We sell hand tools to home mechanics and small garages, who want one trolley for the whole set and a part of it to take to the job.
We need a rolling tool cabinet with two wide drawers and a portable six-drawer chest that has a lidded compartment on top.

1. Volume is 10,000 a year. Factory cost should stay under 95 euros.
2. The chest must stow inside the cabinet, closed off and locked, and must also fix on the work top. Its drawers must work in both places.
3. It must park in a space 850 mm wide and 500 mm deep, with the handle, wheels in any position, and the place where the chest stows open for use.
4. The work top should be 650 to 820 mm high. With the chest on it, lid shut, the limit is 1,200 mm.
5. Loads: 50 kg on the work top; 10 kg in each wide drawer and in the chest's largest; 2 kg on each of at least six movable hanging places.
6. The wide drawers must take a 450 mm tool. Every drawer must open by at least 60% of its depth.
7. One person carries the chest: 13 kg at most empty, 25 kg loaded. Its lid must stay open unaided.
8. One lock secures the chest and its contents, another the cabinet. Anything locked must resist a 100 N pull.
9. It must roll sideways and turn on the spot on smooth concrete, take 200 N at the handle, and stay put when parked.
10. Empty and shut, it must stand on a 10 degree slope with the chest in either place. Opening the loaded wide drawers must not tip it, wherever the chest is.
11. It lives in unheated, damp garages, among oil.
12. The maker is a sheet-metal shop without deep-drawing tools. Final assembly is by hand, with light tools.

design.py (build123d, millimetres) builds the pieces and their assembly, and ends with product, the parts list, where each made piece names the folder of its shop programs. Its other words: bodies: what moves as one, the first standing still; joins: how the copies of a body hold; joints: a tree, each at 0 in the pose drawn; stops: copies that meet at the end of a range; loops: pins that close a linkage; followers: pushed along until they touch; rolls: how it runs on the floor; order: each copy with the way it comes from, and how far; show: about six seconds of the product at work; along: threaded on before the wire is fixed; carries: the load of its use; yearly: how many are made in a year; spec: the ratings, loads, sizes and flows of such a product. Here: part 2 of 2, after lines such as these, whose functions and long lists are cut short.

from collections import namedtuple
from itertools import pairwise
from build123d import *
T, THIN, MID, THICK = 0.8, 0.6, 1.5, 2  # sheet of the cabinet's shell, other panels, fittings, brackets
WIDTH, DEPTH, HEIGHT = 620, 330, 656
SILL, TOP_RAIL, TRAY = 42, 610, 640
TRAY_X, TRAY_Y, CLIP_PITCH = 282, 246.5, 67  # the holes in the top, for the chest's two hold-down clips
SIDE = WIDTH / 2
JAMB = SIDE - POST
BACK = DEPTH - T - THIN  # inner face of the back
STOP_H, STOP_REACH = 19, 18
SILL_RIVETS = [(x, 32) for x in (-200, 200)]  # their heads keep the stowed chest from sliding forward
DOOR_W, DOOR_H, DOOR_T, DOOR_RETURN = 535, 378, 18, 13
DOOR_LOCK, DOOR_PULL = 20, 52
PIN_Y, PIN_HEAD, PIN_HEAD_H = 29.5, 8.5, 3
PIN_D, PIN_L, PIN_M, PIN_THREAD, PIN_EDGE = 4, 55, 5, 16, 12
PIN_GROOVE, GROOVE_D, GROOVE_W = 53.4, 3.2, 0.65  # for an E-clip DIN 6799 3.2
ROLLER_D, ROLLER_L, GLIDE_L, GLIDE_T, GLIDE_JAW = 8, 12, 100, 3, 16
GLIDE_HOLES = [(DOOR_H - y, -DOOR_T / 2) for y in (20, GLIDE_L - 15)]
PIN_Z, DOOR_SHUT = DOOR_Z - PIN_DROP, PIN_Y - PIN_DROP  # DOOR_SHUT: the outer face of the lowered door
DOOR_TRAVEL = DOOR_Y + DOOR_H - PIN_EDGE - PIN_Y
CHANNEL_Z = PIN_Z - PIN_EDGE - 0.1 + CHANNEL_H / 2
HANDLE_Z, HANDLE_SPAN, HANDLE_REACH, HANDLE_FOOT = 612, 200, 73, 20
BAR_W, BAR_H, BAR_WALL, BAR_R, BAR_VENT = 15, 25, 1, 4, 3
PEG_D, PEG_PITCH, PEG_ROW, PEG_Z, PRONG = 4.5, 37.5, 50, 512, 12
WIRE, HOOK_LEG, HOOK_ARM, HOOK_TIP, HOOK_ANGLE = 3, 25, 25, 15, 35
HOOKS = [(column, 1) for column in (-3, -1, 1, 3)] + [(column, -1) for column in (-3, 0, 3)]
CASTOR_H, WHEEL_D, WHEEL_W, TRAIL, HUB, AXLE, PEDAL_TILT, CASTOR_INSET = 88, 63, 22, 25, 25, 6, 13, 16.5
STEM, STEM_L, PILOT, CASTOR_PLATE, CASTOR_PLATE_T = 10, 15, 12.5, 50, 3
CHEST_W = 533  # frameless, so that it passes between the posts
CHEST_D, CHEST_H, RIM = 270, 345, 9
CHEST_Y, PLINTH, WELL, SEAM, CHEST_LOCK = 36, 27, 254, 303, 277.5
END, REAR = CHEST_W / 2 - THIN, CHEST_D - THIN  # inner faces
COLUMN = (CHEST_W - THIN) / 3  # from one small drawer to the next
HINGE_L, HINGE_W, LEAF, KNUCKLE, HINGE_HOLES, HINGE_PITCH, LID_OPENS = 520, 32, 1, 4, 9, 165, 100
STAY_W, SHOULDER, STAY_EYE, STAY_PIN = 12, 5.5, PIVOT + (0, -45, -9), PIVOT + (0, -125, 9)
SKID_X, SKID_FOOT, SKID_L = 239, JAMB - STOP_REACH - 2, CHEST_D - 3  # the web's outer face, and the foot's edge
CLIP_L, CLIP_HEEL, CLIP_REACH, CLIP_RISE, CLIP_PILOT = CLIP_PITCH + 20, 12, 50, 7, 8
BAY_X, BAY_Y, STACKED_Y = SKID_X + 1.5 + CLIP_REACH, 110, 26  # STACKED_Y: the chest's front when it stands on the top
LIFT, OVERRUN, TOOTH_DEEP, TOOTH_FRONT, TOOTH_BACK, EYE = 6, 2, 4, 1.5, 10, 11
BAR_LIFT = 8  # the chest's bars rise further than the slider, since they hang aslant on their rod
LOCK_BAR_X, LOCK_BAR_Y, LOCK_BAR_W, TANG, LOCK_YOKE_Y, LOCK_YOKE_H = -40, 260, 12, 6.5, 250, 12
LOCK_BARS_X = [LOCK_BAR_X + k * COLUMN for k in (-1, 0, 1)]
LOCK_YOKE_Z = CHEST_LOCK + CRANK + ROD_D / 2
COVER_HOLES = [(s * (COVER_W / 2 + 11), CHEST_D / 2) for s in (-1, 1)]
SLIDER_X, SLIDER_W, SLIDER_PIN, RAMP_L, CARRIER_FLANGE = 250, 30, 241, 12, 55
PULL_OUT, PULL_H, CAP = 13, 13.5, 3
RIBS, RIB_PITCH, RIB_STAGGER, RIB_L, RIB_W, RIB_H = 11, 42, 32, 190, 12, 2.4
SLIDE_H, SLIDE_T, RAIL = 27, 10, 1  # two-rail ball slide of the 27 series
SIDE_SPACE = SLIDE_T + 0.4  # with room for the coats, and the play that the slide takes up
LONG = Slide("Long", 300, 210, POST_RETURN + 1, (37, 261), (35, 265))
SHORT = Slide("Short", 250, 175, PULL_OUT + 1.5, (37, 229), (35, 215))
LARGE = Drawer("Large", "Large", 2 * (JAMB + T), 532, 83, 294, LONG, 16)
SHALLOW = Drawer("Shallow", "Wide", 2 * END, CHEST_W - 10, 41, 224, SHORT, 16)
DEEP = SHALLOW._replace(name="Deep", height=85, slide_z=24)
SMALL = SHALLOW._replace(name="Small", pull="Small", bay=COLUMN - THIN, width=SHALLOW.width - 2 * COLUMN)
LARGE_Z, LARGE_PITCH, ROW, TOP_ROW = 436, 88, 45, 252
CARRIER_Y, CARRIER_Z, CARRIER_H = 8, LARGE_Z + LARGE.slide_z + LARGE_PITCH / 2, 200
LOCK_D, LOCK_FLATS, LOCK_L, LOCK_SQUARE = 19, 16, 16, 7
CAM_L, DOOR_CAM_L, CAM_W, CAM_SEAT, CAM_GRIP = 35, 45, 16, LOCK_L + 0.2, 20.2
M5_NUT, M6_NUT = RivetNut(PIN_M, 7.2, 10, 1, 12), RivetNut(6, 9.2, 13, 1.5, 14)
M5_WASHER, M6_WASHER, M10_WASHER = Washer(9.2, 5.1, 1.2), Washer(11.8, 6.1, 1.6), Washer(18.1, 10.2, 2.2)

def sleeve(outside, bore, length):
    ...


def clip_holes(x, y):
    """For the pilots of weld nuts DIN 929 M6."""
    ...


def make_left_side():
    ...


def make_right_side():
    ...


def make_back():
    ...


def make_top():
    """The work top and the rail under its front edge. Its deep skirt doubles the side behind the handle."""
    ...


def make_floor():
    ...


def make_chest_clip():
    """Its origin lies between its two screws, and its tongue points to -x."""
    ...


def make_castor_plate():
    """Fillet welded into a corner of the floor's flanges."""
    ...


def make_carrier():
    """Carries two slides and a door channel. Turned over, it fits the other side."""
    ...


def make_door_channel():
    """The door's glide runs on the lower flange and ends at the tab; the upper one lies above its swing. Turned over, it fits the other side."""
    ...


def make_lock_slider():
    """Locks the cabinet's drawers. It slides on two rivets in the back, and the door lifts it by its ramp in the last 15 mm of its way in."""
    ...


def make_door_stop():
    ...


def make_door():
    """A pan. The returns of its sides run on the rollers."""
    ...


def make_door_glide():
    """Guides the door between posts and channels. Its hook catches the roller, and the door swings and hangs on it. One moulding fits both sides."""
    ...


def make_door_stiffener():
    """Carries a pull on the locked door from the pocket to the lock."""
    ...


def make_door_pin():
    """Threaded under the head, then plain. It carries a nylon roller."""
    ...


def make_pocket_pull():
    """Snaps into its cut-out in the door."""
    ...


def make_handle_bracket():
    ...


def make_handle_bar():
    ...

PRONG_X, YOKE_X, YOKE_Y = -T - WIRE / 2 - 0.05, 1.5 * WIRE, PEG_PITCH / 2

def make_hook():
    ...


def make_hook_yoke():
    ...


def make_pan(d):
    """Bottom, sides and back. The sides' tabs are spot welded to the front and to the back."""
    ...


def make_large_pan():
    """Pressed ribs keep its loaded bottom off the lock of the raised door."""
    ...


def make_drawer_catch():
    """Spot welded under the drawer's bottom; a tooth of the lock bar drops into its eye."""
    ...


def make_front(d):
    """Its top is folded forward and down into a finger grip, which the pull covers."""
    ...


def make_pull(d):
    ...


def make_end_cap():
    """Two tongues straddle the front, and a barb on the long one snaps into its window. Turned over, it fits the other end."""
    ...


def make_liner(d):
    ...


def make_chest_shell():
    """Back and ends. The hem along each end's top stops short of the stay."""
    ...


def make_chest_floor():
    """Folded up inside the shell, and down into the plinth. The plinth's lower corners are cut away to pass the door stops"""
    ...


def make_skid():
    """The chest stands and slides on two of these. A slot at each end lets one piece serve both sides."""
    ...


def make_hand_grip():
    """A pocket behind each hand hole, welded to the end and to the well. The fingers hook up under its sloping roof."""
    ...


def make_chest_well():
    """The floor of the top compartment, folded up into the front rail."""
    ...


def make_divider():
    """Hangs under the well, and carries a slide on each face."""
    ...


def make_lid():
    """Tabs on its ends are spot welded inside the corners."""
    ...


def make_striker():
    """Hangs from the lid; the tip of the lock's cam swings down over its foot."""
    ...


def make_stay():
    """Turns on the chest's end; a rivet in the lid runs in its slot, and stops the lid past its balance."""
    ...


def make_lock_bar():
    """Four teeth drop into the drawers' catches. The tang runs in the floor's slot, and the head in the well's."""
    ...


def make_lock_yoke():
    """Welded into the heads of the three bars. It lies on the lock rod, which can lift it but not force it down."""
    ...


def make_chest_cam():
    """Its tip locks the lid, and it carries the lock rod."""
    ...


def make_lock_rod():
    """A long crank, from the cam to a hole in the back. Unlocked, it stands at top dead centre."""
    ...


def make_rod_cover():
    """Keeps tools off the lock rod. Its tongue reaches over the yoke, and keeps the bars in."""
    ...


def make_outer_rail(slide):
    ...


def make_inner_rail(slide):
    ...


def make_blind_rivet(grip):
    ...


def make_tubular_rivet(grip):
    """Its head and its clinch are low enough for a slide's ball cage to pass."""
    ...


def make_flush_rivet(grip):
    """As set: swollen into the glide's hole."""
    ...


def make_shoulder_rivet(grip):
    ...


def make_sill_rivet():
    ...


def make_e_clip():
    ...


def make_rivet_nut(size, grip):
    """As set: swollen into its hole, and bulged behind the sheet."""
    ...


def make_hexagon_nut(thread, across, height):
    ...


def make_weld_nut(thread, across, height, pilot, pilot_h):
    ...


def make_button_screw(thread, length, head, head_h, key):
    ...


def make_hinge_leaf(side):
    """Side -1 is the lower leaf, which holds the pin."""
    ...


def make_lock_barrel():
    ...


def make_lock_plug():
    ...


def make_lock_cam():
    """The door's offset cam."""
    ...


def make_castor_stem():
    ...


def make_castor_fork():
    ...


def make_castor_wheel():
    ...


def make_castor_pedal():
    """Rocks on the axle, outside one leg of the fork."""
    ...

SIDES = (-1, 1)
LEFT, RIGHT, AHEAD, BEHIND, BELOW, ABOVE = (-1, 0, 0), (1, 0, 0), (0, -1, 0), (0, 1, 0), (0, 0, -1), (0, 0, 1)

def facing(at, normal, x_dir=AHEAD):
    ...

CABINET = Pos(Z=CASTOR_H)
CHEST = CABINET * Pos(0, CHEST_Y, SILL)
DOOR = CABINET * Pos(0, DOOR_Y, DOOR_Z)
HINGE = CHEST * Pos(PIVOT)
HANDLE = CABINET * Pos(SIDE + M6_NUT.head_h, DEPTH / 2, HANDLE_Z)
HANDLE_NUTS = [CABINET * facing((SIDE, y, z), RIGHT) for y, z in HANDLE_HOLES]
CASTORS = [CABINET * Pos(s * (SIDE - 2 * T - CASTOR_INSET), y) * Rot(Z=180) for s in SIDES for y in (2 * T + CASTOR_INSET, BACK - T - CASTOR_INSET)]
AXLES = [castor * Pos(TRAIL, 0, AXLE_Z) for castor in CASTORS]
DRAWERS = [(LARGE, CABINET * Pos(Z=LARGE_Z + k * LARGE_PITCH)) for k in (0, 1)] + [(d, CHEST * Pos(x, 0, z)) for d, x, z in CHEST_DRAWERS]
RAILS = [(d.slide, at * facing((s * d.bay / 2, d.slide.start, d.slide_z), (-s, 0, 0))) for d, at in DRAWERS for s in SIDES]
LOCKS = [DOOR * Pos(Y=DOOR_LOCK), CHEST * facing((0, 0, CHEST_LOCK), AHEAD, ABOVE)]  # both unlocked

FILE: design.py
CLIPS = [CABINET * Pos(s * BAY_X, BAY_Y, SILL) * Rot(Z=90 - 90 * s) for s in SIDES]
CLIP_SEATS = [CABINET * Pos(x, y, z) for z, holes in ((SILL, clip_holes(BAY_X, BAY_Y)), (TRAY, clip_holes(TRAY_X, TRAY_Y))) for x, y in holes]

SLIDER_PINS = [CABINET * facing((SLIDER_PIN, BACK + THIN, CARRIER_Z + s * LARGE_PITCH / 2), BEHIND, RIGHT) for s in SIDES]
PEGS = [CABINET * Pos(SIDE, DEPTH / 2 + column * PEG_PITCH, PEG_Z + row * PEG_ROW - (PEG_D - WIRE) / 2) for column, row in HOOKS]
CATCH_X = {LARGE: [SLIDER_X], SMALL: [LOCK_BAR_X], SHALLOW: LOCK_BARS_X, DEEP: LOCK_BARS_X}
CATCHES = [(n, at * Pos(x, PULL_OUT + THIN + d.depth, THIN)) for n, (d, at) in enumerate(DRAWERS, 1) for x in CATCH_X[d]]
PINS = [CABINET * facing((s * SIDE, PIN_Y, PIN_Z), (s, 0, 0), ABOVE) for s in SIDES]
PIN_SEAT = M5_NUT.head_h + M5_WASHER.thickness

if __name__ == "__main__":
    castor_plate, carrier, channel, door_stop = make_castor_plate(), make_carrier(), make_door_channel(), make_door_stop()
    door_pin, glide, bracket, hook, yoke = make_door_pin(), make_door_glide(), make_handle_bracket(), make_hook(), make_hook_yoke()
    cap, catch, divider, stay, lock_bar = make_end_cap(), make_drawer_catch(), make_divider(), make_stay(), make_lock_bar()
    clip, skid, grip, large_pan = make_chest_clip(), make_skid(), make_hand_grip(), make_large_pan()
    pan, front, pull, liner = ({d: make(d) for d in (LARGE, SMALL, SHALLOW, DEEP)} for make in (make_pan, make_front, make_pull, make_liner))
    outer, inner = ({slide: make(slide) for slide in (LONG, SHORT)} for make in (make_outer_rail, make_inner_rail))
    stem, fork, wheel, pedal = make_castor_stem(), make_castor_fork(), make_castor_wheel(), make_castor_pedal()
    barrel, plug, lock_nut, cam_screw = make_lock_barrel(), make_lock_plug(), make_hexagon_nut(LOCK_D, 22, 3), make_button_screw(4, 6, 9.4, 2.2, 2.5)
    rivet, cover_rivet, glide_rivet = make_blind_rivet(RAIL + THIN), make_blind_rivet(2 * THIN), make_flush_rivet(GLIDE_T + THIN)
    stay_rivet, slider_rivet, sill_rivet = make_shoulder_rivet(THIN), make_shoulder_rivet(2 * THIN), make_sill_rivet()
    chest_rivet, divider_rivet = make_tubular_rivet(RAIL + THIN), make_tubular_rivet(2 * RAIL + THIN)
    weld_nut, clip_nut = make_weld_nut(STEM, 17, 8, PILOT, 1), make_weld_nut(6, 10, 5, CLIP_PILOT, 0.65)
    pin_nut, handle_nut = make_rivet_nut(M5_NUT, T), make_rivet_nut(M6_NUT, 2 * T)
    pin_washer, handle_washer, castor_washer = (sleeve(*size) for size in (M5_WASHER, M6_WASHER, M10_WASHER))
    screw, clip_screw = (make_button_screw(6, length, 10.5, 3.3, 4) for length in (20, 12))
    roller, e_clip = sleeve(ROLLER_D, PIN_D + 0.3, ROLLER_L), make_e_clip()
    liners = [(d, at * Pos(0, PULL_OUT + d.depth / 2, 2 * THIN + RIB_H * (d is LARGE)) * liner[d]) for d, at in DRAWERS]
    assembly = Compound(children=[
        CABINET * make_floor(),  # Floor-1
        CABINET * make_back(),  # Back-1
        CABINET * make_top(),  # Top-1
        CABINET * make_left_side(),  # Left side-1
        CABINET * make_right_side(),  # Right side-1
        *[at * Rot(Z=a) * castor_plate for at, a in zip(CASTORS, (180, 90, -90, 0))],  # Castor plate
        *[at * Pos(Z=CASTOR_PLATE_T) * weld_nut for at in CASTORS],  # Weld nut
        *[CABINET * Pos(s * (JAMB + T), 0, CARRIER_Z) * Rot(Y=90 - 90 * s) * carrier for s in SIDES],  # Carrier
        *[CABINET * Pos(s * (JAMB + T), 0, CHANNEL_Z) * Rot(Y=90 - 90 * s) * channel for s in SIDES],  # Door channel
        CABINET * make_lock_slider(),  # Lock slider-1
        *[at * slider_rivet for at in SLIDER_PINS],  # Slider rivet
        *[CABINET * Pos(x, y, SILL) * sill_rivet for x, y in SILL_RIVETS],  # Sill rivet
        *[at * clip for at in CLIPS],  # Chest clip
        *[at * Pos(Z=-T) * Rot(X=180) * clip_nut for at in CLIP_SEATS],  # Clip nut
        *[at * Pos(Z=THICK) * handle_washer for at in CLIP_SEATS[:4]],  # Clip washer
        *[at * Pos(Z=THICK + M6_WASHER.thickness) * clip_screw for at in CLIP_SEATS[:4]],  # Clip screw
        *[CABINET * Pos(s * JAMB, DOOR_SHUT + DOOR_T, SILL + STOP_H / 2) * Rot(Y=90 + 90 * s) * door_stop for s in SIDES],  # Door stop
        DOOR * make_door(),  # Door-1
        DOOR * make_door_stiffener(),  # Door stiffener-1
        *[DOOR * Pos(X=s * (DOOR_W + GLIDE_T) / 2) * glide for s in SIDES],  # Door glide
        *[DOOR * facing((s * (DOOR_W / 2 + GLIDE_T), y, z), (s, 0, 0)) * glide_rivet for s in SIDES for y, z in GLIDE_HOLES],  # Glide rivet
        *[at * pin_nut for at in PINS],  # Pin nut
        *[at * Pos(Z=M5_NUT.head_h) * pin_washer for at in PINS],  # Pin washer
        *[at * Pos(Z=PIN_SEAT) * door_pin for at in PINS],  # Door pin
        *[at * Pos(Z=PIN_SEAT - PIN_GROOVE + GROOVE_W + 0.15) * roller for at in PINS],  # Spacer
        *[at * Pos(Z=PIN_SEAT - PIN_GROOVE) * e_clip for at in PINS],  # E-clip
        DOOR * Pos(Y=DOOR_PULL) * make_pocket_pull(),  # Pocket pull-1
        *[at * Rot(Z=-90) * barrel for at in LOCKS],  # Lock barrel
        *[at * plug for at in LOCKS],  # Lock plug
        LOCKS[0] * make_lock_cam(),  # Lock cam-1
        LOCKS[1] * Pos(Z=-CAM_SEAT) * make_chest_cam(),  # Chest cam-1
        *[at * Pos(Z=-CAM_SEAT - THICK) * Rot(X=180) * cam_screw for at in LOCKS],  # Cam screw
        *[at * Pos(Z=-sheet) * Rot(X=180) * lock_nut for at, sheet in zip(LOCKS, (THIN + MID, THIN))],  # Lock nut
        *[HANDLE * Rot(X=a) * Pos(Y=-HANDLE_SPAN / 2) * bracket for a in (0, 180)],  # Handle bracket
        HANDLE * Pos(X=HANDLE_REACH - BAR_W / 2 - 2) * make_handle_bar(),  # Handle bar-1
        *[at * handle_nut for at in HANDLE_NUTS],  # Handle nut
        *[at * Pos(Z=M6_NUT.head_h + THICK) * handle_washer for at in HANDLE_NUTS],  # Handle washer
        *[at * Pos(Z=M6_NUT.head_h + THICK + M6_WASHER.thickness) * screw for at in HANDLE_NUTS],  # Handle screw
        *[at * hook for at in PEGS],  # Hook
        *[at * yoke for at in PEGS],  # Hook yoke
        *[at * Rot(X=180) * castor_washer for at in CASTORS],  # Castor washer
        *[at * stem for at in CASTORS],  # Castor stem
        *[at * fork for at in CASTORS],  # Castor fork
        *[at * Rot(X=90) * wheel for at in AXLES],  # Castor wheel
        *[at * Pos(Y=HUB / 2 + THICK) * Rot(Y=PEDAL_TILT) * pedal for at in AXLES[2:]],  # Castor pedal
        CHEST * make_chest_shell(),  # Chest shell-1
        CHEST * make_chest_floor(),  # Chest floor-1
        CHEST * make_chest_well(),  # Chest well-1
        *[CHEST * Pos(Y=CHEST_D / 2) * Rot(Z=90 - 90 * s) * skid for s in SIDES],  # Skid
        *[CHEST * Pos(s * END, CHEST_D / 2, WELL + THIN) * Rot(Z=90 - 90 * s) * grip for s in SIDES],  # Hand grip
        *[CHEST * Pos(X=s * COLUMN / 2) * divider for s in SIDES],  # Divider
        CHEST * make_lid(),  # Lid-1
        CHEST * make_striker(),  # Striker-1
        HINGE * make_hinge_leaf(-1),  # Fixed leaf-1
        HINGE * make_hinge_leaf(1),  # Moving leaf-1
        *[HINGE * facing((k * HINGE_PITCH / 2, LEAF - KNUCKLE / 2, s * HINGE_HOLES), BEHIND, RIGHT) * rivet for s in SIDES for k in (-3, -1, 1, 3)],  # Hinge rivet
        *[CHEST * facing(STAY_EYE + (s * (END - 1), 0, 0), RIGHT, STAY_PIN - STAY_EYE) * stay for s in SIDES],  # Stay
        *[CHEST * facing(at + (s * CHEST_W / 2, 0, 0), (s, 0, 0)) * stay_rivet for at in (STAY_PIN, STAY_EYE) for s in SIDES],  # Stay rivet
        *[CHEST * Pos(X=x) * lock_bar for x in LOCK_BARS_X],  # Lock bar
        CHEST * Pos(LOCK_BAR_X, LOCK_YOKE_Y, LOCK_YOKE_Z + LOCK_YOKE_H / 2) * make_lock_yoke(),  # Lock yoke-1
        CHEST * Pos(Z=CHEST_LOCK) * make_lock_rod(),  # Lock rod-1
        CHEST * make_rod_cover(),  # Rod cover-1

        *[CHEST * Pos(x, y, WELL + 2 * THIN) * cover_rivet for x, y in COVER_HOLES],  # Cover rivet
        *[at * large_pan for d, at in DRAWERS if d is LARGE],  # Large pan
        *[at * pan[d] for d, at in DRAWERS if d is SMALL],  # Small pan
        *[at * pan[d] for d, at in DRAWERS if d is SHALLOW],  # Shallow pan
        *[at * pan[d] for d, at in DRAWERS if d is DEEP],  # Deep pan
        *[at * catch for _, at in CATCHES],  # Drawer catch
        *[at * front[d] for d, at in DRAWERS if d is LARGE],  # Large front
        *[at * front[d] for d, at in DRAWERS if d is SMALL],  # Small front
        *[at * front[d] for d, at in DRAWERS if d is SHALLOW],  # Shallow front

        *[at * front[d] for d, at in DRAWERS if d is DEEP],  # Deep front
        *[at * Pos(Z=d.height) * pull[d] for d, at in DRAWERS if d.pull == "Large"],  # Large pull
        *[at * Pos(Z=d.height) * pull[d] for d, at in DRAWERS if d.pull == "Small"],  # Small pull
        *[at * Pos(Z=d.height) * pull[d] for d, at in DRAWERS if d.pull == "Wide"],  # Wide pull
        *[mat for d, mat in liners if d.pull == "Large"],  # Large liner
        *[mat for d, mat in liners if d.pull == "Small"],  # Small liner
        *[mat for d, mat in liners if d.pull == "Wide"],  # Wide liner
        *[at * Pos(s * d.width / 2, 0, d.height - PULL_H / 2) * Rot(Y=90 - 90 * s) * cap for d, at in DRAWERS for s in SIDES],  # End cap
        *[at * outer[slide] for slide, at in RAILS if slide is LONG],  # Long outer rail
        *[at * inner[slide] for slide, at in RAILS if slide is LONG],  # Long inner rail
        *[at * outer[slide] for slide, at in RAILS if slide is SHORT],  # Short outer rail
        *[at * inner[slide] for slide, at in RAILS if slide is SHORT],  # Short inner rail
        *[at * Pos(-x, 0, SIDE_SPACE - RAIL) * Rot(X=180) * rivet for slide, at in RAILS for x in slide.inner_holes],  # Drawer rivet
        *[at * Pos(-x, 0, RAIL) * rivet for slide, at in RAILS[:4] for x in slide.outer_holes],  # Carrier rivet
        *[at * Pos(-x, 0, RAIL) * chest_rivet for slide, at in RAILS[4:5] + RAILS[10::2] + RAILS[9::2] for x in slide.outer_holes],  # Chest rivet
        *[at * Pos(-x, 0, RAIL) * divider_rivet for slide, at in RAILS[6:8] for x in slide.outer_holes],  # Divider rivet
    ])


# ---------------------------------------------------------------- product

def copies(name, first, last, step=1):
    return [f"{name}-{n}" for n in range(first, last + 1, step)]


def made(material, finish, *names):
    return {name: {"folder": name.lower().replace(" ", "_"), "material": material, "finish": finish} for name in names}


def bought(name, material="zinc steel", finish="zinc steel", **more):
    return {"bought": name, "material": material, "finish": finish, **more}


def thread(male, d, pitch, start, end):
    return [{"male": male, "d": d, "pitch": pitch, "from": [0, 0, start], "to": [0, 0, end]}]


def joint(name, kind, on, at, axis, **more):
    return {"name": name, "type": kind, "on": on, "moves": name, "at": at.position, "axis": axis, **more}


def put(what, way=None, travel=30, **more):
    return {"put": [what] if isinstance(what, str) else what, **({"from": way, "travel": travel} if way else {}), **more}


def group(name, *steps):
    return {"group": name, "steps": steps}


BLUE = "#2f62dc paint"
CASTOR = "swivel castor 63 x 22, stem M10 x 15, 50 kg, plain or with side brake"
LOCK = "wafer cam lock 19 x 16, square drive 7, with nut and keys"
PIANO_HINGE = "piano hinge 32 x 1, cut to 520 and punched, steel"
RIVET = bought("dome-head blind rivet 4 x 6, steel", set=True)
# The chest is stowed. Locked, its front is lifted 4 mm over the sill's rivets by a drawer's grip, and it slides out on its skids; the clips hold
# its tail down until the hand grips are clear. It is then set on the top, and the same clips and screws fix it to the four nuts there.
# Its drawers work in either place; its lid has room to open only once it is out
CHEST_TILT, CHEST_TRAVEL = 0.8, 700
CHEST_OUT = {"chest.turn": CHEST_TILT, "chest.slide": CHEST_TRAVEL}

pieces = {
    **made("steel DC01", BLUE, "Floor", "Back", "Top", "Left side", "Right side", "Carrier", "Door channel", "Door stop", "Door",
           "Chest shell", "Chest floor", "Chest well", "Divider", "Lid", "Striker", "Drawer catch", "Skid", "Hand grip", "Rod cover",
           *[f"{d.name} {part}" for d in (LARGE, SMALL, SHALLOW, DEEP) for part in ("pan", "front")]),
    **made("mild steel S235", BLUE, "Handle bar", "Handle bracket", "Door stiffener"),
    **made("structural steel S355", BLUE, "Castor plate"),
    **made("mild steel S235", "zinc steel", "Stay", "Lock bar", "Lock yoke", "Lock rod", "Chest cam", "Lock slider", "Chest clip"),
    **made("structural steel S355", "zinc steel", "Hook", "Hook yoke"),
    **made("cold-heading steel C10C", "zinc steel", "Door pin"),
    **made("acetal (POM)", "black plastic", "Door glide"),
    **made("aluminium 6063-T6", "anodised aluminium", "Large pull", "Small pull", "Wide pull"),
    **made("foam", "black foam", "Large liner", "Small liner", "Wide liner"),
    **made("ABS", "black plastic", "End cap", "Pocket pull"),
    **{f"{s.name} {part} rail": bought(f"partial-extension ball slide 27 x {s.length} with hold-in detent, opens {s.travel}, 12 kg", grams=s.length * weight)
       for s in (LONG, SHORT) for part, weight in (("outer", 0.3), ("inner", 0.22))},
    "Castor stem": bought(CASTOR, threads=thread(True, STEM, 1.5, -M10_WASHER.thickness, STEM_L - M10_WASHER.thickness)),
    "Castor fork": bought(CASTOR),
    "Castor wheel": bought(CASTOR, "PP", "black plastic"),
    "Castor pedal": bought(CASTOR),
    "Lock barrel": bought(LOCK, "zinc die-cast", "chrome", threads=thread(True, LOCK_D, 1, 0, -LOCK_L)),
    "Lock plug": bought(LOCK, "zinc die-cast", "chrome", threads=thread(False, 4, 0.7, -CAM_SEAT - 1.9, 5.6 - CAM_SEAT)),
    "Lock cam": bought(f"offset cam {DOOR_CAM_L} for a cam lock, square hole 7"),
    "Cam screw": bought("flanged button screw ISO 7380-2 M4 x 6", threads=thread(True, 4, 0.7, 0, -6)),
    "Lock nut": bought(LOCK, threads=thread(False, LOCK_D, 1, 0, 3)),
    "Fixed leaf": bought(PIANO_HINGE),
    "Moving leaf": bought(PIANO_HINGE),
    "Weld nut": bought("hexagon weld nut DIN 929 M10, plain steel", "mild steel", "steel", threads=thread(False, STEM, 1.5, -1, 8)),
    "Clip nut": bought("hexagon weld nut DIN 929 M6, plain steel", "mild steel", "steel", threads=thread(False, 6, 1, -0.65, 5)),
    "Pin nut": bought("knurled steel rivet nut M5 x 15, flat head", set=True, threads=thread(False, PIN_M, 0.8, -6.5, -M5_NUT.length)),
    "Handle nut": bought("knurled steel rivet nut M6 x 18, flat head", set=True, threads=thread(False, 6, 1, -7.5, -M6_NUT.length)),
    "Handle screw": {"bought": "ISO7380 M6x20", "finish": "zinc steel"},
    "Clip screw": {"bought": "ISO7380 M6x12", "finish": "zinc steel"},
    **{f"{name} washer": bought(f"spring lock washer DIN 127 B{size}") for name, size in (("Pin", PIN_M), ("Handle", 6), ("Clip", 6), ("Castor", STEM))},
    "Spacer": bought("round spacer M4 x 12, bore 4.3, outside 8, nylon", "PA6", "black plastic"),  # the door's roller
    "E-clip": {"bought": "DIN6799 3.2"},
    "Drawer rivet": RIVET, "Carrier rivet": RIVET, "Hinge rivet": RIVET, "Cover rivet": RIVET,
    "Glide rivet": bought("blind rivet 4 x 8, countersunk, aluminium", "aluminium", "aluminium", set=True),
    "Sill rivet": {"bought": "RIVET 4x0.8", "finish": "zinc steel", "set": True},
    "Chest rivet": bought("semi-tubular rivet 4 x 4, steel", set=True),
    "Divider rivet": bought("semi-tubular rivet 4 x 5, steel", set=True),
    "Stay rivet": bought("semi-tubular shoulder rivet 4, shoulder 5.5 x 2, steel", set=True),
    "Slider rivet": bought("semi-tubular shoulder rivet 4, shoulder 5.5 x 2, grip 1.2, steel", set=True),
}
pieces["Door pin"]["threads"] = thread(True, PIN_M, 0.8, 0, -PIN_THREAD)

bodies = {
    "cabinet": ["Floor-1"],
    "door": ["Door-1", "Door stiffener-1", "Pocket pull-1", "Lock barrel-1", "Lock nut-1", *copies("Door glide", 1, 2), *copies("Glide rivet", 1, 4)],
    "door lock": ["Lock plug-1", "Lock cam-1", "Cam screw-1"],
    "lock slider": ["Lock slider-1"],
    "chest": ["Chest shell-1", "Chest floor-1", "Chest well-1", "Fixed leaf-1", "Lock barrel-2", "Lock nut-2", "Rod cover-1", *copies("Cover rivet", 1, 2),
              *copies("Divider", 1, 2), *copies("Skid", 1, 2), *copies("Hand grip", 1, 2), *copies("Stay rivet", 3, 4), *copies("Short outer rail", 1, 12),
              *copies("Chest rivet", 1, 16), *copies("Divider rivet", 1, 4), *copies("Hinge rivet", 1, 4)],
    "chest lock": ["Lock plug-2", "Chest cam-1", "Cam screw-2", "Lock rod-1"],
    "lock bars": ["Lock yoke-1", *copies("Lock bar", 1, 3)],
    "lid": ["Lid-1", "Striker-1", "Moving leaf-1", *copies("Stay rivet", 1, 2), *copies("Hinge rivet", 5, 8)],
}
joints = [
    # Raised, the door lies on its rollers, and the channels catch its glides and keep it level; drawn out, it is lowered by hand
    joint("door", "turn-slide", "cabinet", CABINET * Pos(JAMB, PIN_Y + DOOR_TRAVEL, PIN_Z), AHEAD, about=RIGHT,
          range={"slide": [0, DOOR_TRAVEL], "turn": [0, 90]}, after={"door.slide": DOOR_TRAVEL}, holds_by=["Door glide-1", "Door channel-1"]),
    joint("door lock", "hinge", "door", LOCKS[0], BELOW, range=[0, 90], after={"door.slide": DOOR_TRAVEL, "door.turn": 90},
          holds_by=["Lock plug-1", "Lock barrel-1"]),
    joint("lock slider", "slide", "cabinet", SLIDER_PINS[0], ABOVE, range=[-LIFT, OVERRUN]),
    joint("chest", "turn-slide", "cabinet", CHEST * Pos(Y=(CHEST_D + SKID_L) / 2), AHEAD, about=LEFT,
          range={"slide": [0, CHEST_TRAVEL], "turn": [0, CHEST_TILT]}, after={"chest.turn": CHEST_TILT}, loose=True),
    joint("chest lock", "hinge", "chest", LOCKS[1], BEHIND, range=[0, 90], holds_by=["Lock plug-2", "Lock barrel-2"]),
    joint("lock bars", "slide", "chest", CHEST * Pos(LOCK_BAR_X, LOCK_BAR_Y, WELL), ABOVE, range=[-BAR_LIFT, OVERRUN]),
    # The lid's weight holds it shut, and open against the stays
    joint("lid", "hinge", "chest", HINGE, LEFT, range=[0, LID_OPENS], after=CHEST_OUT, holds_by="hand"),
]
stops = [{"joint": name, "at": at, "between": pair} for name, at, *pair in (
    ("lid", 0, "Lid-1", "Chest well-1"), ("lid", LID_OPENS, "Stay-1", "Stay rivet-1"), ("door.turn", 90, "Door-1", "Door stop-1"),
    ("door.slide", 0, "Door glide-1", "Door channel-1"), ("door.slide", DOOR_TRAVEL, "Door glide-1", "Spacer-1"),
    ("lock bars", -BAR_LIFT, "Lock bar-2", "Chest floor-1"), ("lock bars", OVERRUN, "Lock yoke-1", "Rod cover-1"),
    ("lock slider", -LIFT, "Lock slider-1", "Slider rivet-1"), ("lock slider", OVERRUN, "Lock slider-1", "Slider rivet-1"))]
followers = [{"joint": "lock bars", "between": ["Lock yoke-1", "Lock rod-1"], "toward": -1},
             {"joint": "lock slider", "between": ["Lock slider-1", "Door-1"], "toward": -1}]
# Sheet is spot welded, nuts and hooks are projection welded, and the handle bar, castor plates, lock yoke and lock rod are fillet welded.
joins = [[a, b, "weld"] for a, b in (("Back-1", "Floor-1"), ("Back-1", "Top-1"), ("Chest floor-1", "Chest shell-1"),
                                     ("Chest well-1", "Chest shell-1"), ("Striker-1", "Lid-1"), ("Door stiffener-1", "Door-1"), ("Lock rod-1", "Chest cam-1"))]
joins += [[nut, "Right side-1", "crimp"] for nut in copies("Handle nut", 1, 4)]
joins += [[nut, panel, "weld"] for panel, first in (("Floor-1", 1), ("Top-1", 5)) for nut in copies("Clip nut", first, first + 3)]
joins += [[bar, "Lock yoke-1", "weld"] for bar in copies("Lock bar", 1, 3)]
joins += [[rivet, "Door-1", "stake"] for rivet in copies("Glide rivet", 1, 4)]
joins += [[rivet, "Back-1", "stake"] for rivet in copies("Slider rivet", 1, 2)] + [["Pocket pull-1", "Door-1", "snap"]]
loops, groups = [], []

for n, s, side in ((1, -1, "Left side-1"), (2, 1, "Right side-1")):
    joins += [[side, other, "weld"] for other in ("Floor-1", "Top-1", "Back-1", f"Carrier-{n}", f"Door stop-{n}")]
    joins += [[f"{a}-{n}", b, "weld"] for a, b in (("Carrier", "Back-1"), ("Door channel", f"Carrier-{n}"),
                                                   ("Handle bracket", "Handle bar-1"), ("Divider", "Chest well-1"), ("Skid", "Chest floor-1"),
                                                   ("Hand grip", "Chest well-1"), ("Hand grip", "Chest shell-1"))]
    joins += [[f"Pin nut-{n}", side, "crimp"], [f"Stay rivet-{n}", "Lid-1", "stake"], [f"Stay rivet-{n + 2}", "Chest shell-1", "stake"]]
    bodies[f"stay {n}"], wall, inward = [f"Stay-{n}"], CHEST * Pos(X=s * (END - 1)), (-s, 0, 0)
    joints.append(joint(f"stay {n}", "hinge", "chest", wall * Pos(STAY_EYE), RIGHT))
    loops.append({"between": [f"stay {n}", "lid"], "type": "slot", "at": (wall * Pos(STAY_PIN)).position, "axis": RIGHT,
                  "along": (STAY_PIN - STAY_EYE).normalized()})
    groups += [group(f"carrier {n}", put(f"Carrier-{n}"), put(f"Door channel-{n}", inward)),
               group(f"side {n}", put(side), put(f"@carrier {n}", path=[[2 * s, 0, 0], [0, 0, 400]]), put(f"Door stop-{n}", inward))]

for n, (castor, axle) in enumerate(zip(CASTORS, AXLES), 1):
    joins += [[f"Weld nut-{n}", f"Castor plate-{n}", "weld"], [f"Castor plate-{n}", "Floor-1", "weld"]]
    bodies |= {f"fork {n}": [f"Castor fork-{n}"], f"wheel {n}": [f"Castor wheel-{n}"]}
    joints += [joint(f"fork {n}", "hinge", "cabinet", castor, ABOVE), joint(f"wheel {n}", "hinge", f"fork {n}", axle, BEHIND)]
    groups.append(group(f"corner {n}", put(f"Castor plate-{n}"), put(f"Weld nut-{n}", ABOVE)))

for n, axle in enumerate(AXLES[2:], 1):
    bodies[f"brake {n}"] = [f"Castor pedal-{n}"]
    joints.append(joint(f"brake {n}", "hinge", f"fork {n + 2}", axle, BEHIND, range=[0, 2 * PEDAL_TILT], holds_by=[f"Castor pedal-{n}", f"Castor fork-{n + 2}"]))

for n in range(1, len(HOOKS) + 1):
    joins.append([f"Hook-{n}", f"Hook yoke-{n}", "weld"])
    groups.append(group(f"hook {n}", put(f"Hook yoke-{n}"), put(f"Hook-{n}", ABOVE, 40)))

for n, (d, at) in enumerate(DRAWERS, 1):
    nth, pull_nth, pair = (sum(getattr(e, key) == getattr(d, key) for e, _ in DRAWERS[:n]) for key in ("name", "pull", "slide"))
    box, face, trim, mat = f"{d.name} pan-{nth}", f"{d.name} front-{nth}", f"{d.pull} pull-{pull_nth}", f"{d.pull} liner-{pull_nth}"
    caps, rails = copies("End cap", 2 * n - 1, 2 * n), copies(f"{d.slide.name} inner rail", 2 * pair - 1, 2 * pair)
    rivets = copies("Drawer rivet", 4 * n - 3, 4 * n)
    eyes = [f"Drawer catch-{k}" for k, (owner, _) in enumerate(CATCHES, 1) if owner == n]
    bodies[f"drawer {n}"] = [box, face, trim, mat, *caps, *rails, *rivets, *eyes]
    joins += [[part, box, "weld"] for part in (face, *eyes)] + [[mat, box, "rests"], [caps[0], face, "snap"], [caps[1], face, "snap"]]
    joints.append(joint(f"drawer {n}", "slide", "cabinet" if d is LARGE else "chest", at, AHEAD, range=[0, d.slide.travel]))
    groups.append(group(f"drawer {n}", put(box), *[put(eye, BELOW) for eye in eyes], put(face, AHEAD),
                        put(trim, RIGHT, d.width + 10), put(caps[0], LEFT), put(caps[1], RIGHT),
                        put(rails[0], LEFT), put(rivets[:2], LEFT), put(rails[1], RIGHT), put(rivets[2:], RIGHT), put(mat, ABOVE, 100)))

# Welded groups are coated before anything is riveted, snapped or screwed to them; the steps don't say so
order = groups + [
    group("handle", put("Handle bar-1"), put("Handle bracket-1", AHEAD), put("Handle bracket-2", BEHIND)),
    group("door", put("Door-1"), put("Door stiffener-1", BELOW), put("Pocket pull-1", ABOVE),
          put("Door glide-1", LEFT), put(copies("Glide rivet", 1, 2), LEFT), put("Door glide-2", RIGHT), put(copies("Glide rivet", 3, 4), RIGHT),
          put(["Lock barrel-1", "Lock plug-1"], ABOVE), put("Lock nut-1", BELOW), put("Lock cam-1", BELOW), put("Cam screw-1", BELOW)),
    group("floor", put("Floor-1"), put(copies("Clip nut", 1, 4), BELOW, 50), put([f"@corner {n}" for n in range(1, 5)], BELOW, 50)),
    group("top", put("Top-1"), put(copies("Clip nut", 5, 8), BELOW, 60)),
    group("base", put("Chest floor-1"), put(copies("Skid", 1, 2), BELOW)),
    group("crank", put("Chest cam-1"), put("Lock rod-1", BEHIND)),
    group("lock bars", put(copies("Lock bar", 1, 3)), put("Lock yoke-1", ABOVE)),
    group("well", put("Chest well-1"), put(copies("Divider", 1, 2), BELOW)),
    group("lid", put("Lid-1"), put("Striker-1", BELOW, 60), put("Stay-1", RIGHT), put("Stay rivet-1", RIGHT), put("Stay-2", LEFT), put("Stay rivet-2", LEFT)),
    group("chest", put("Chest shell-1"), put("@base", BELOW, 40), put("@well", AHEAD, 300),
          put("Hand grip-1", path=[[10, 0, 0], [0, 0, 60]]), put("Hand grip-2", path=[[-10, 0, 0], [0, 0, 60]]), put(copies("Short outer rail", 1, 12), AHEAD, 300),
          put(copies("Chest rivet", 1, 8), RIGHT), put(copies("Chest rivet", 9, 16), LEFT),
          put(copies("Divider rivet", 1, 2), RIGHT), put(copies("Divider rivet", 3, 4), LEFT),
          put("@crank", path=[[0, -5, 0], [0, 0, 60]]), put("Lock nut-2", path=[[0, 10, 0], [-40, 0, 0], [0, 0, 60]]),
          put(["Lock barrel-2", "Lock plug-2"], AHEAD), put("Cam screw-2", path=[[0, 10, 0], [-40, 0, 0], [0, 0, 60]]),
          put("@lock bars", ABOVE, 320), put("Rod cover-1", ABOVE, 60), put(copies("Cover rivet", 1, 2), ABOVE, 60),
          put([f"@drawer {n}" for n in range(3, 9)], AHEAD, 300),
          put("@lid", ABOVE, 100), put("Stay rivet-3", RIGHT), put("Stay rivet-4", LEFT),
          put(["Fixed leaf-1", "Moving leaf-1"], BEHIND), put(copies("Hinge rivet", 1, 8), BEHIND)),
    put("@top"), put("Back-1", BEHIND), *[put(f"@side {n}", path=[[10 * s, 0, 0], [0, 0, -10], [100 * s, 0, 0]]) for n, s in enumerate(SIDES, 1)],
    put("@floor", BELOW, 60), put("Pin nut-1", LEFT), put(["Pin nut-2", *copies("Handle nut", 1, 4)], RIGHT),
    *[step for k, way in ((1, RIGHT), (2, LEFT), (3, RIGHT), (4, LEFT))
      for step in (put(f"Long outer rail-{k}", way), put(copies("Carrier rivet", 2 * k - 1, 2 * k), way))],
    put("Lock slider-1", AHEAD), put(copies("Slider rivet", 1, 2), AHEAD), put(copies("Sill rivet", 1, 2), ABOVE),
    *[put(what, path=[[0, 0, 20], [-80 * s, 0, 0], [0, -200, 0]]) for n, s in enumerate(SIDES, 1)
      for what in (f"Chest clip-{n}", copies("Clip washer", 2 * n - 1, 2 * n), copies("Clip screw", 2 * n - 1, 2 * n))],
    put(["@drawer 1", "@drawer 2"], AHEAD, 350),
    put("@door", AHEAD, 350), *[put(f"Spacer-{n}", path=[[-10 * s, 0, 0], [0, -100, 0]]) for n, s in enumerate(SIDES, 1)],
    put("Pin washer-1", LEFT), put("Door pin-1", LEFT, 60), put("Pin washer-2", RIGHT), put("Door pin-2", RIGHT, 60), put(copies("E-clip", 1, 2), path=[[0, 0, -10], [0, -100, 0]]),
    put(copies("Castor washer", 1, 4), BELOW),
    *[put([f"Castor {part}-{n}" for part in ("stem", "fork", "wheel")] + [f"Castor pedal-{n - 2}"] * (n > 2), BELOW) for n in range(1, 5)],
    *[put(f"@hook {n}", [1, 0, -0.25], turn={"at": (at * Pos(PRONG_X + WIRE, 0, WIRE)).position, "axis": AHEAD, "angle": 72}) for n, at in enumerate(PEGS, 1)],
    put("@handle", RIGHT), put(copies("Handle washer", 1, 4), RIGHT), put(copies("Handle screw", 1, 4), RIGHT),
    put("@chest", path=[[0, 0, 3], [0, -CHEST_TRAVEL, 0]]),
]

product = {
    "name": "Rolling tool cabinet with a six-drawer chest",
    "yearly": 10000,
    "pieces": pieces, "bodies": bodies, "joins": joins, "joints": joints, "stops": stops,
    "loops": loops, "followers": followers, "order": order,
    "rolls": {"along": RIGHT, "wheels": [[f"wheel {n}", f"Castor wheel-{n}"] for n in range(1, 5)]},
    "carries": [{"on": [on], "newtons": load} for on, load in (("Top-1", 500), ("Large pan-1", 100), ("Deep pan-1", 100), ("Hook-1", 20))],
    "spec": {"size": [None, None, 744], "grams": 25200},
    "show": [{"move": move, "seconds": seconds} for seconds, move in (
        (0.8, {"roll": 100, "drawer 2": LONG.travel}),
        (0.8, {"drawer 2": 0, "brake 1": 2 * PEDAL_TILT, "brake 2": 2 * PEDAL_TILT, "drawer 4": 80, "drawer 6": 130, "drawer 8": SHORT.travel}),
        (0.6, {"drawer 4": 0, "drawer 6": 0, "drawer 8": 0}), (0.7, {"chest lock": 90, "door.slide": DOOR_TRAVEL}),
        (0.6, {"door.turn": 90}), (0.3, {"door lock": 90}), (0.3, {"door lock": 0}), (0.6, {"door.turn": 0}),
        (0.6, {"door.slide": 0, "chest.turn": CHEST_TILT}), (0.9, {"chest.slide": 160}))],
}
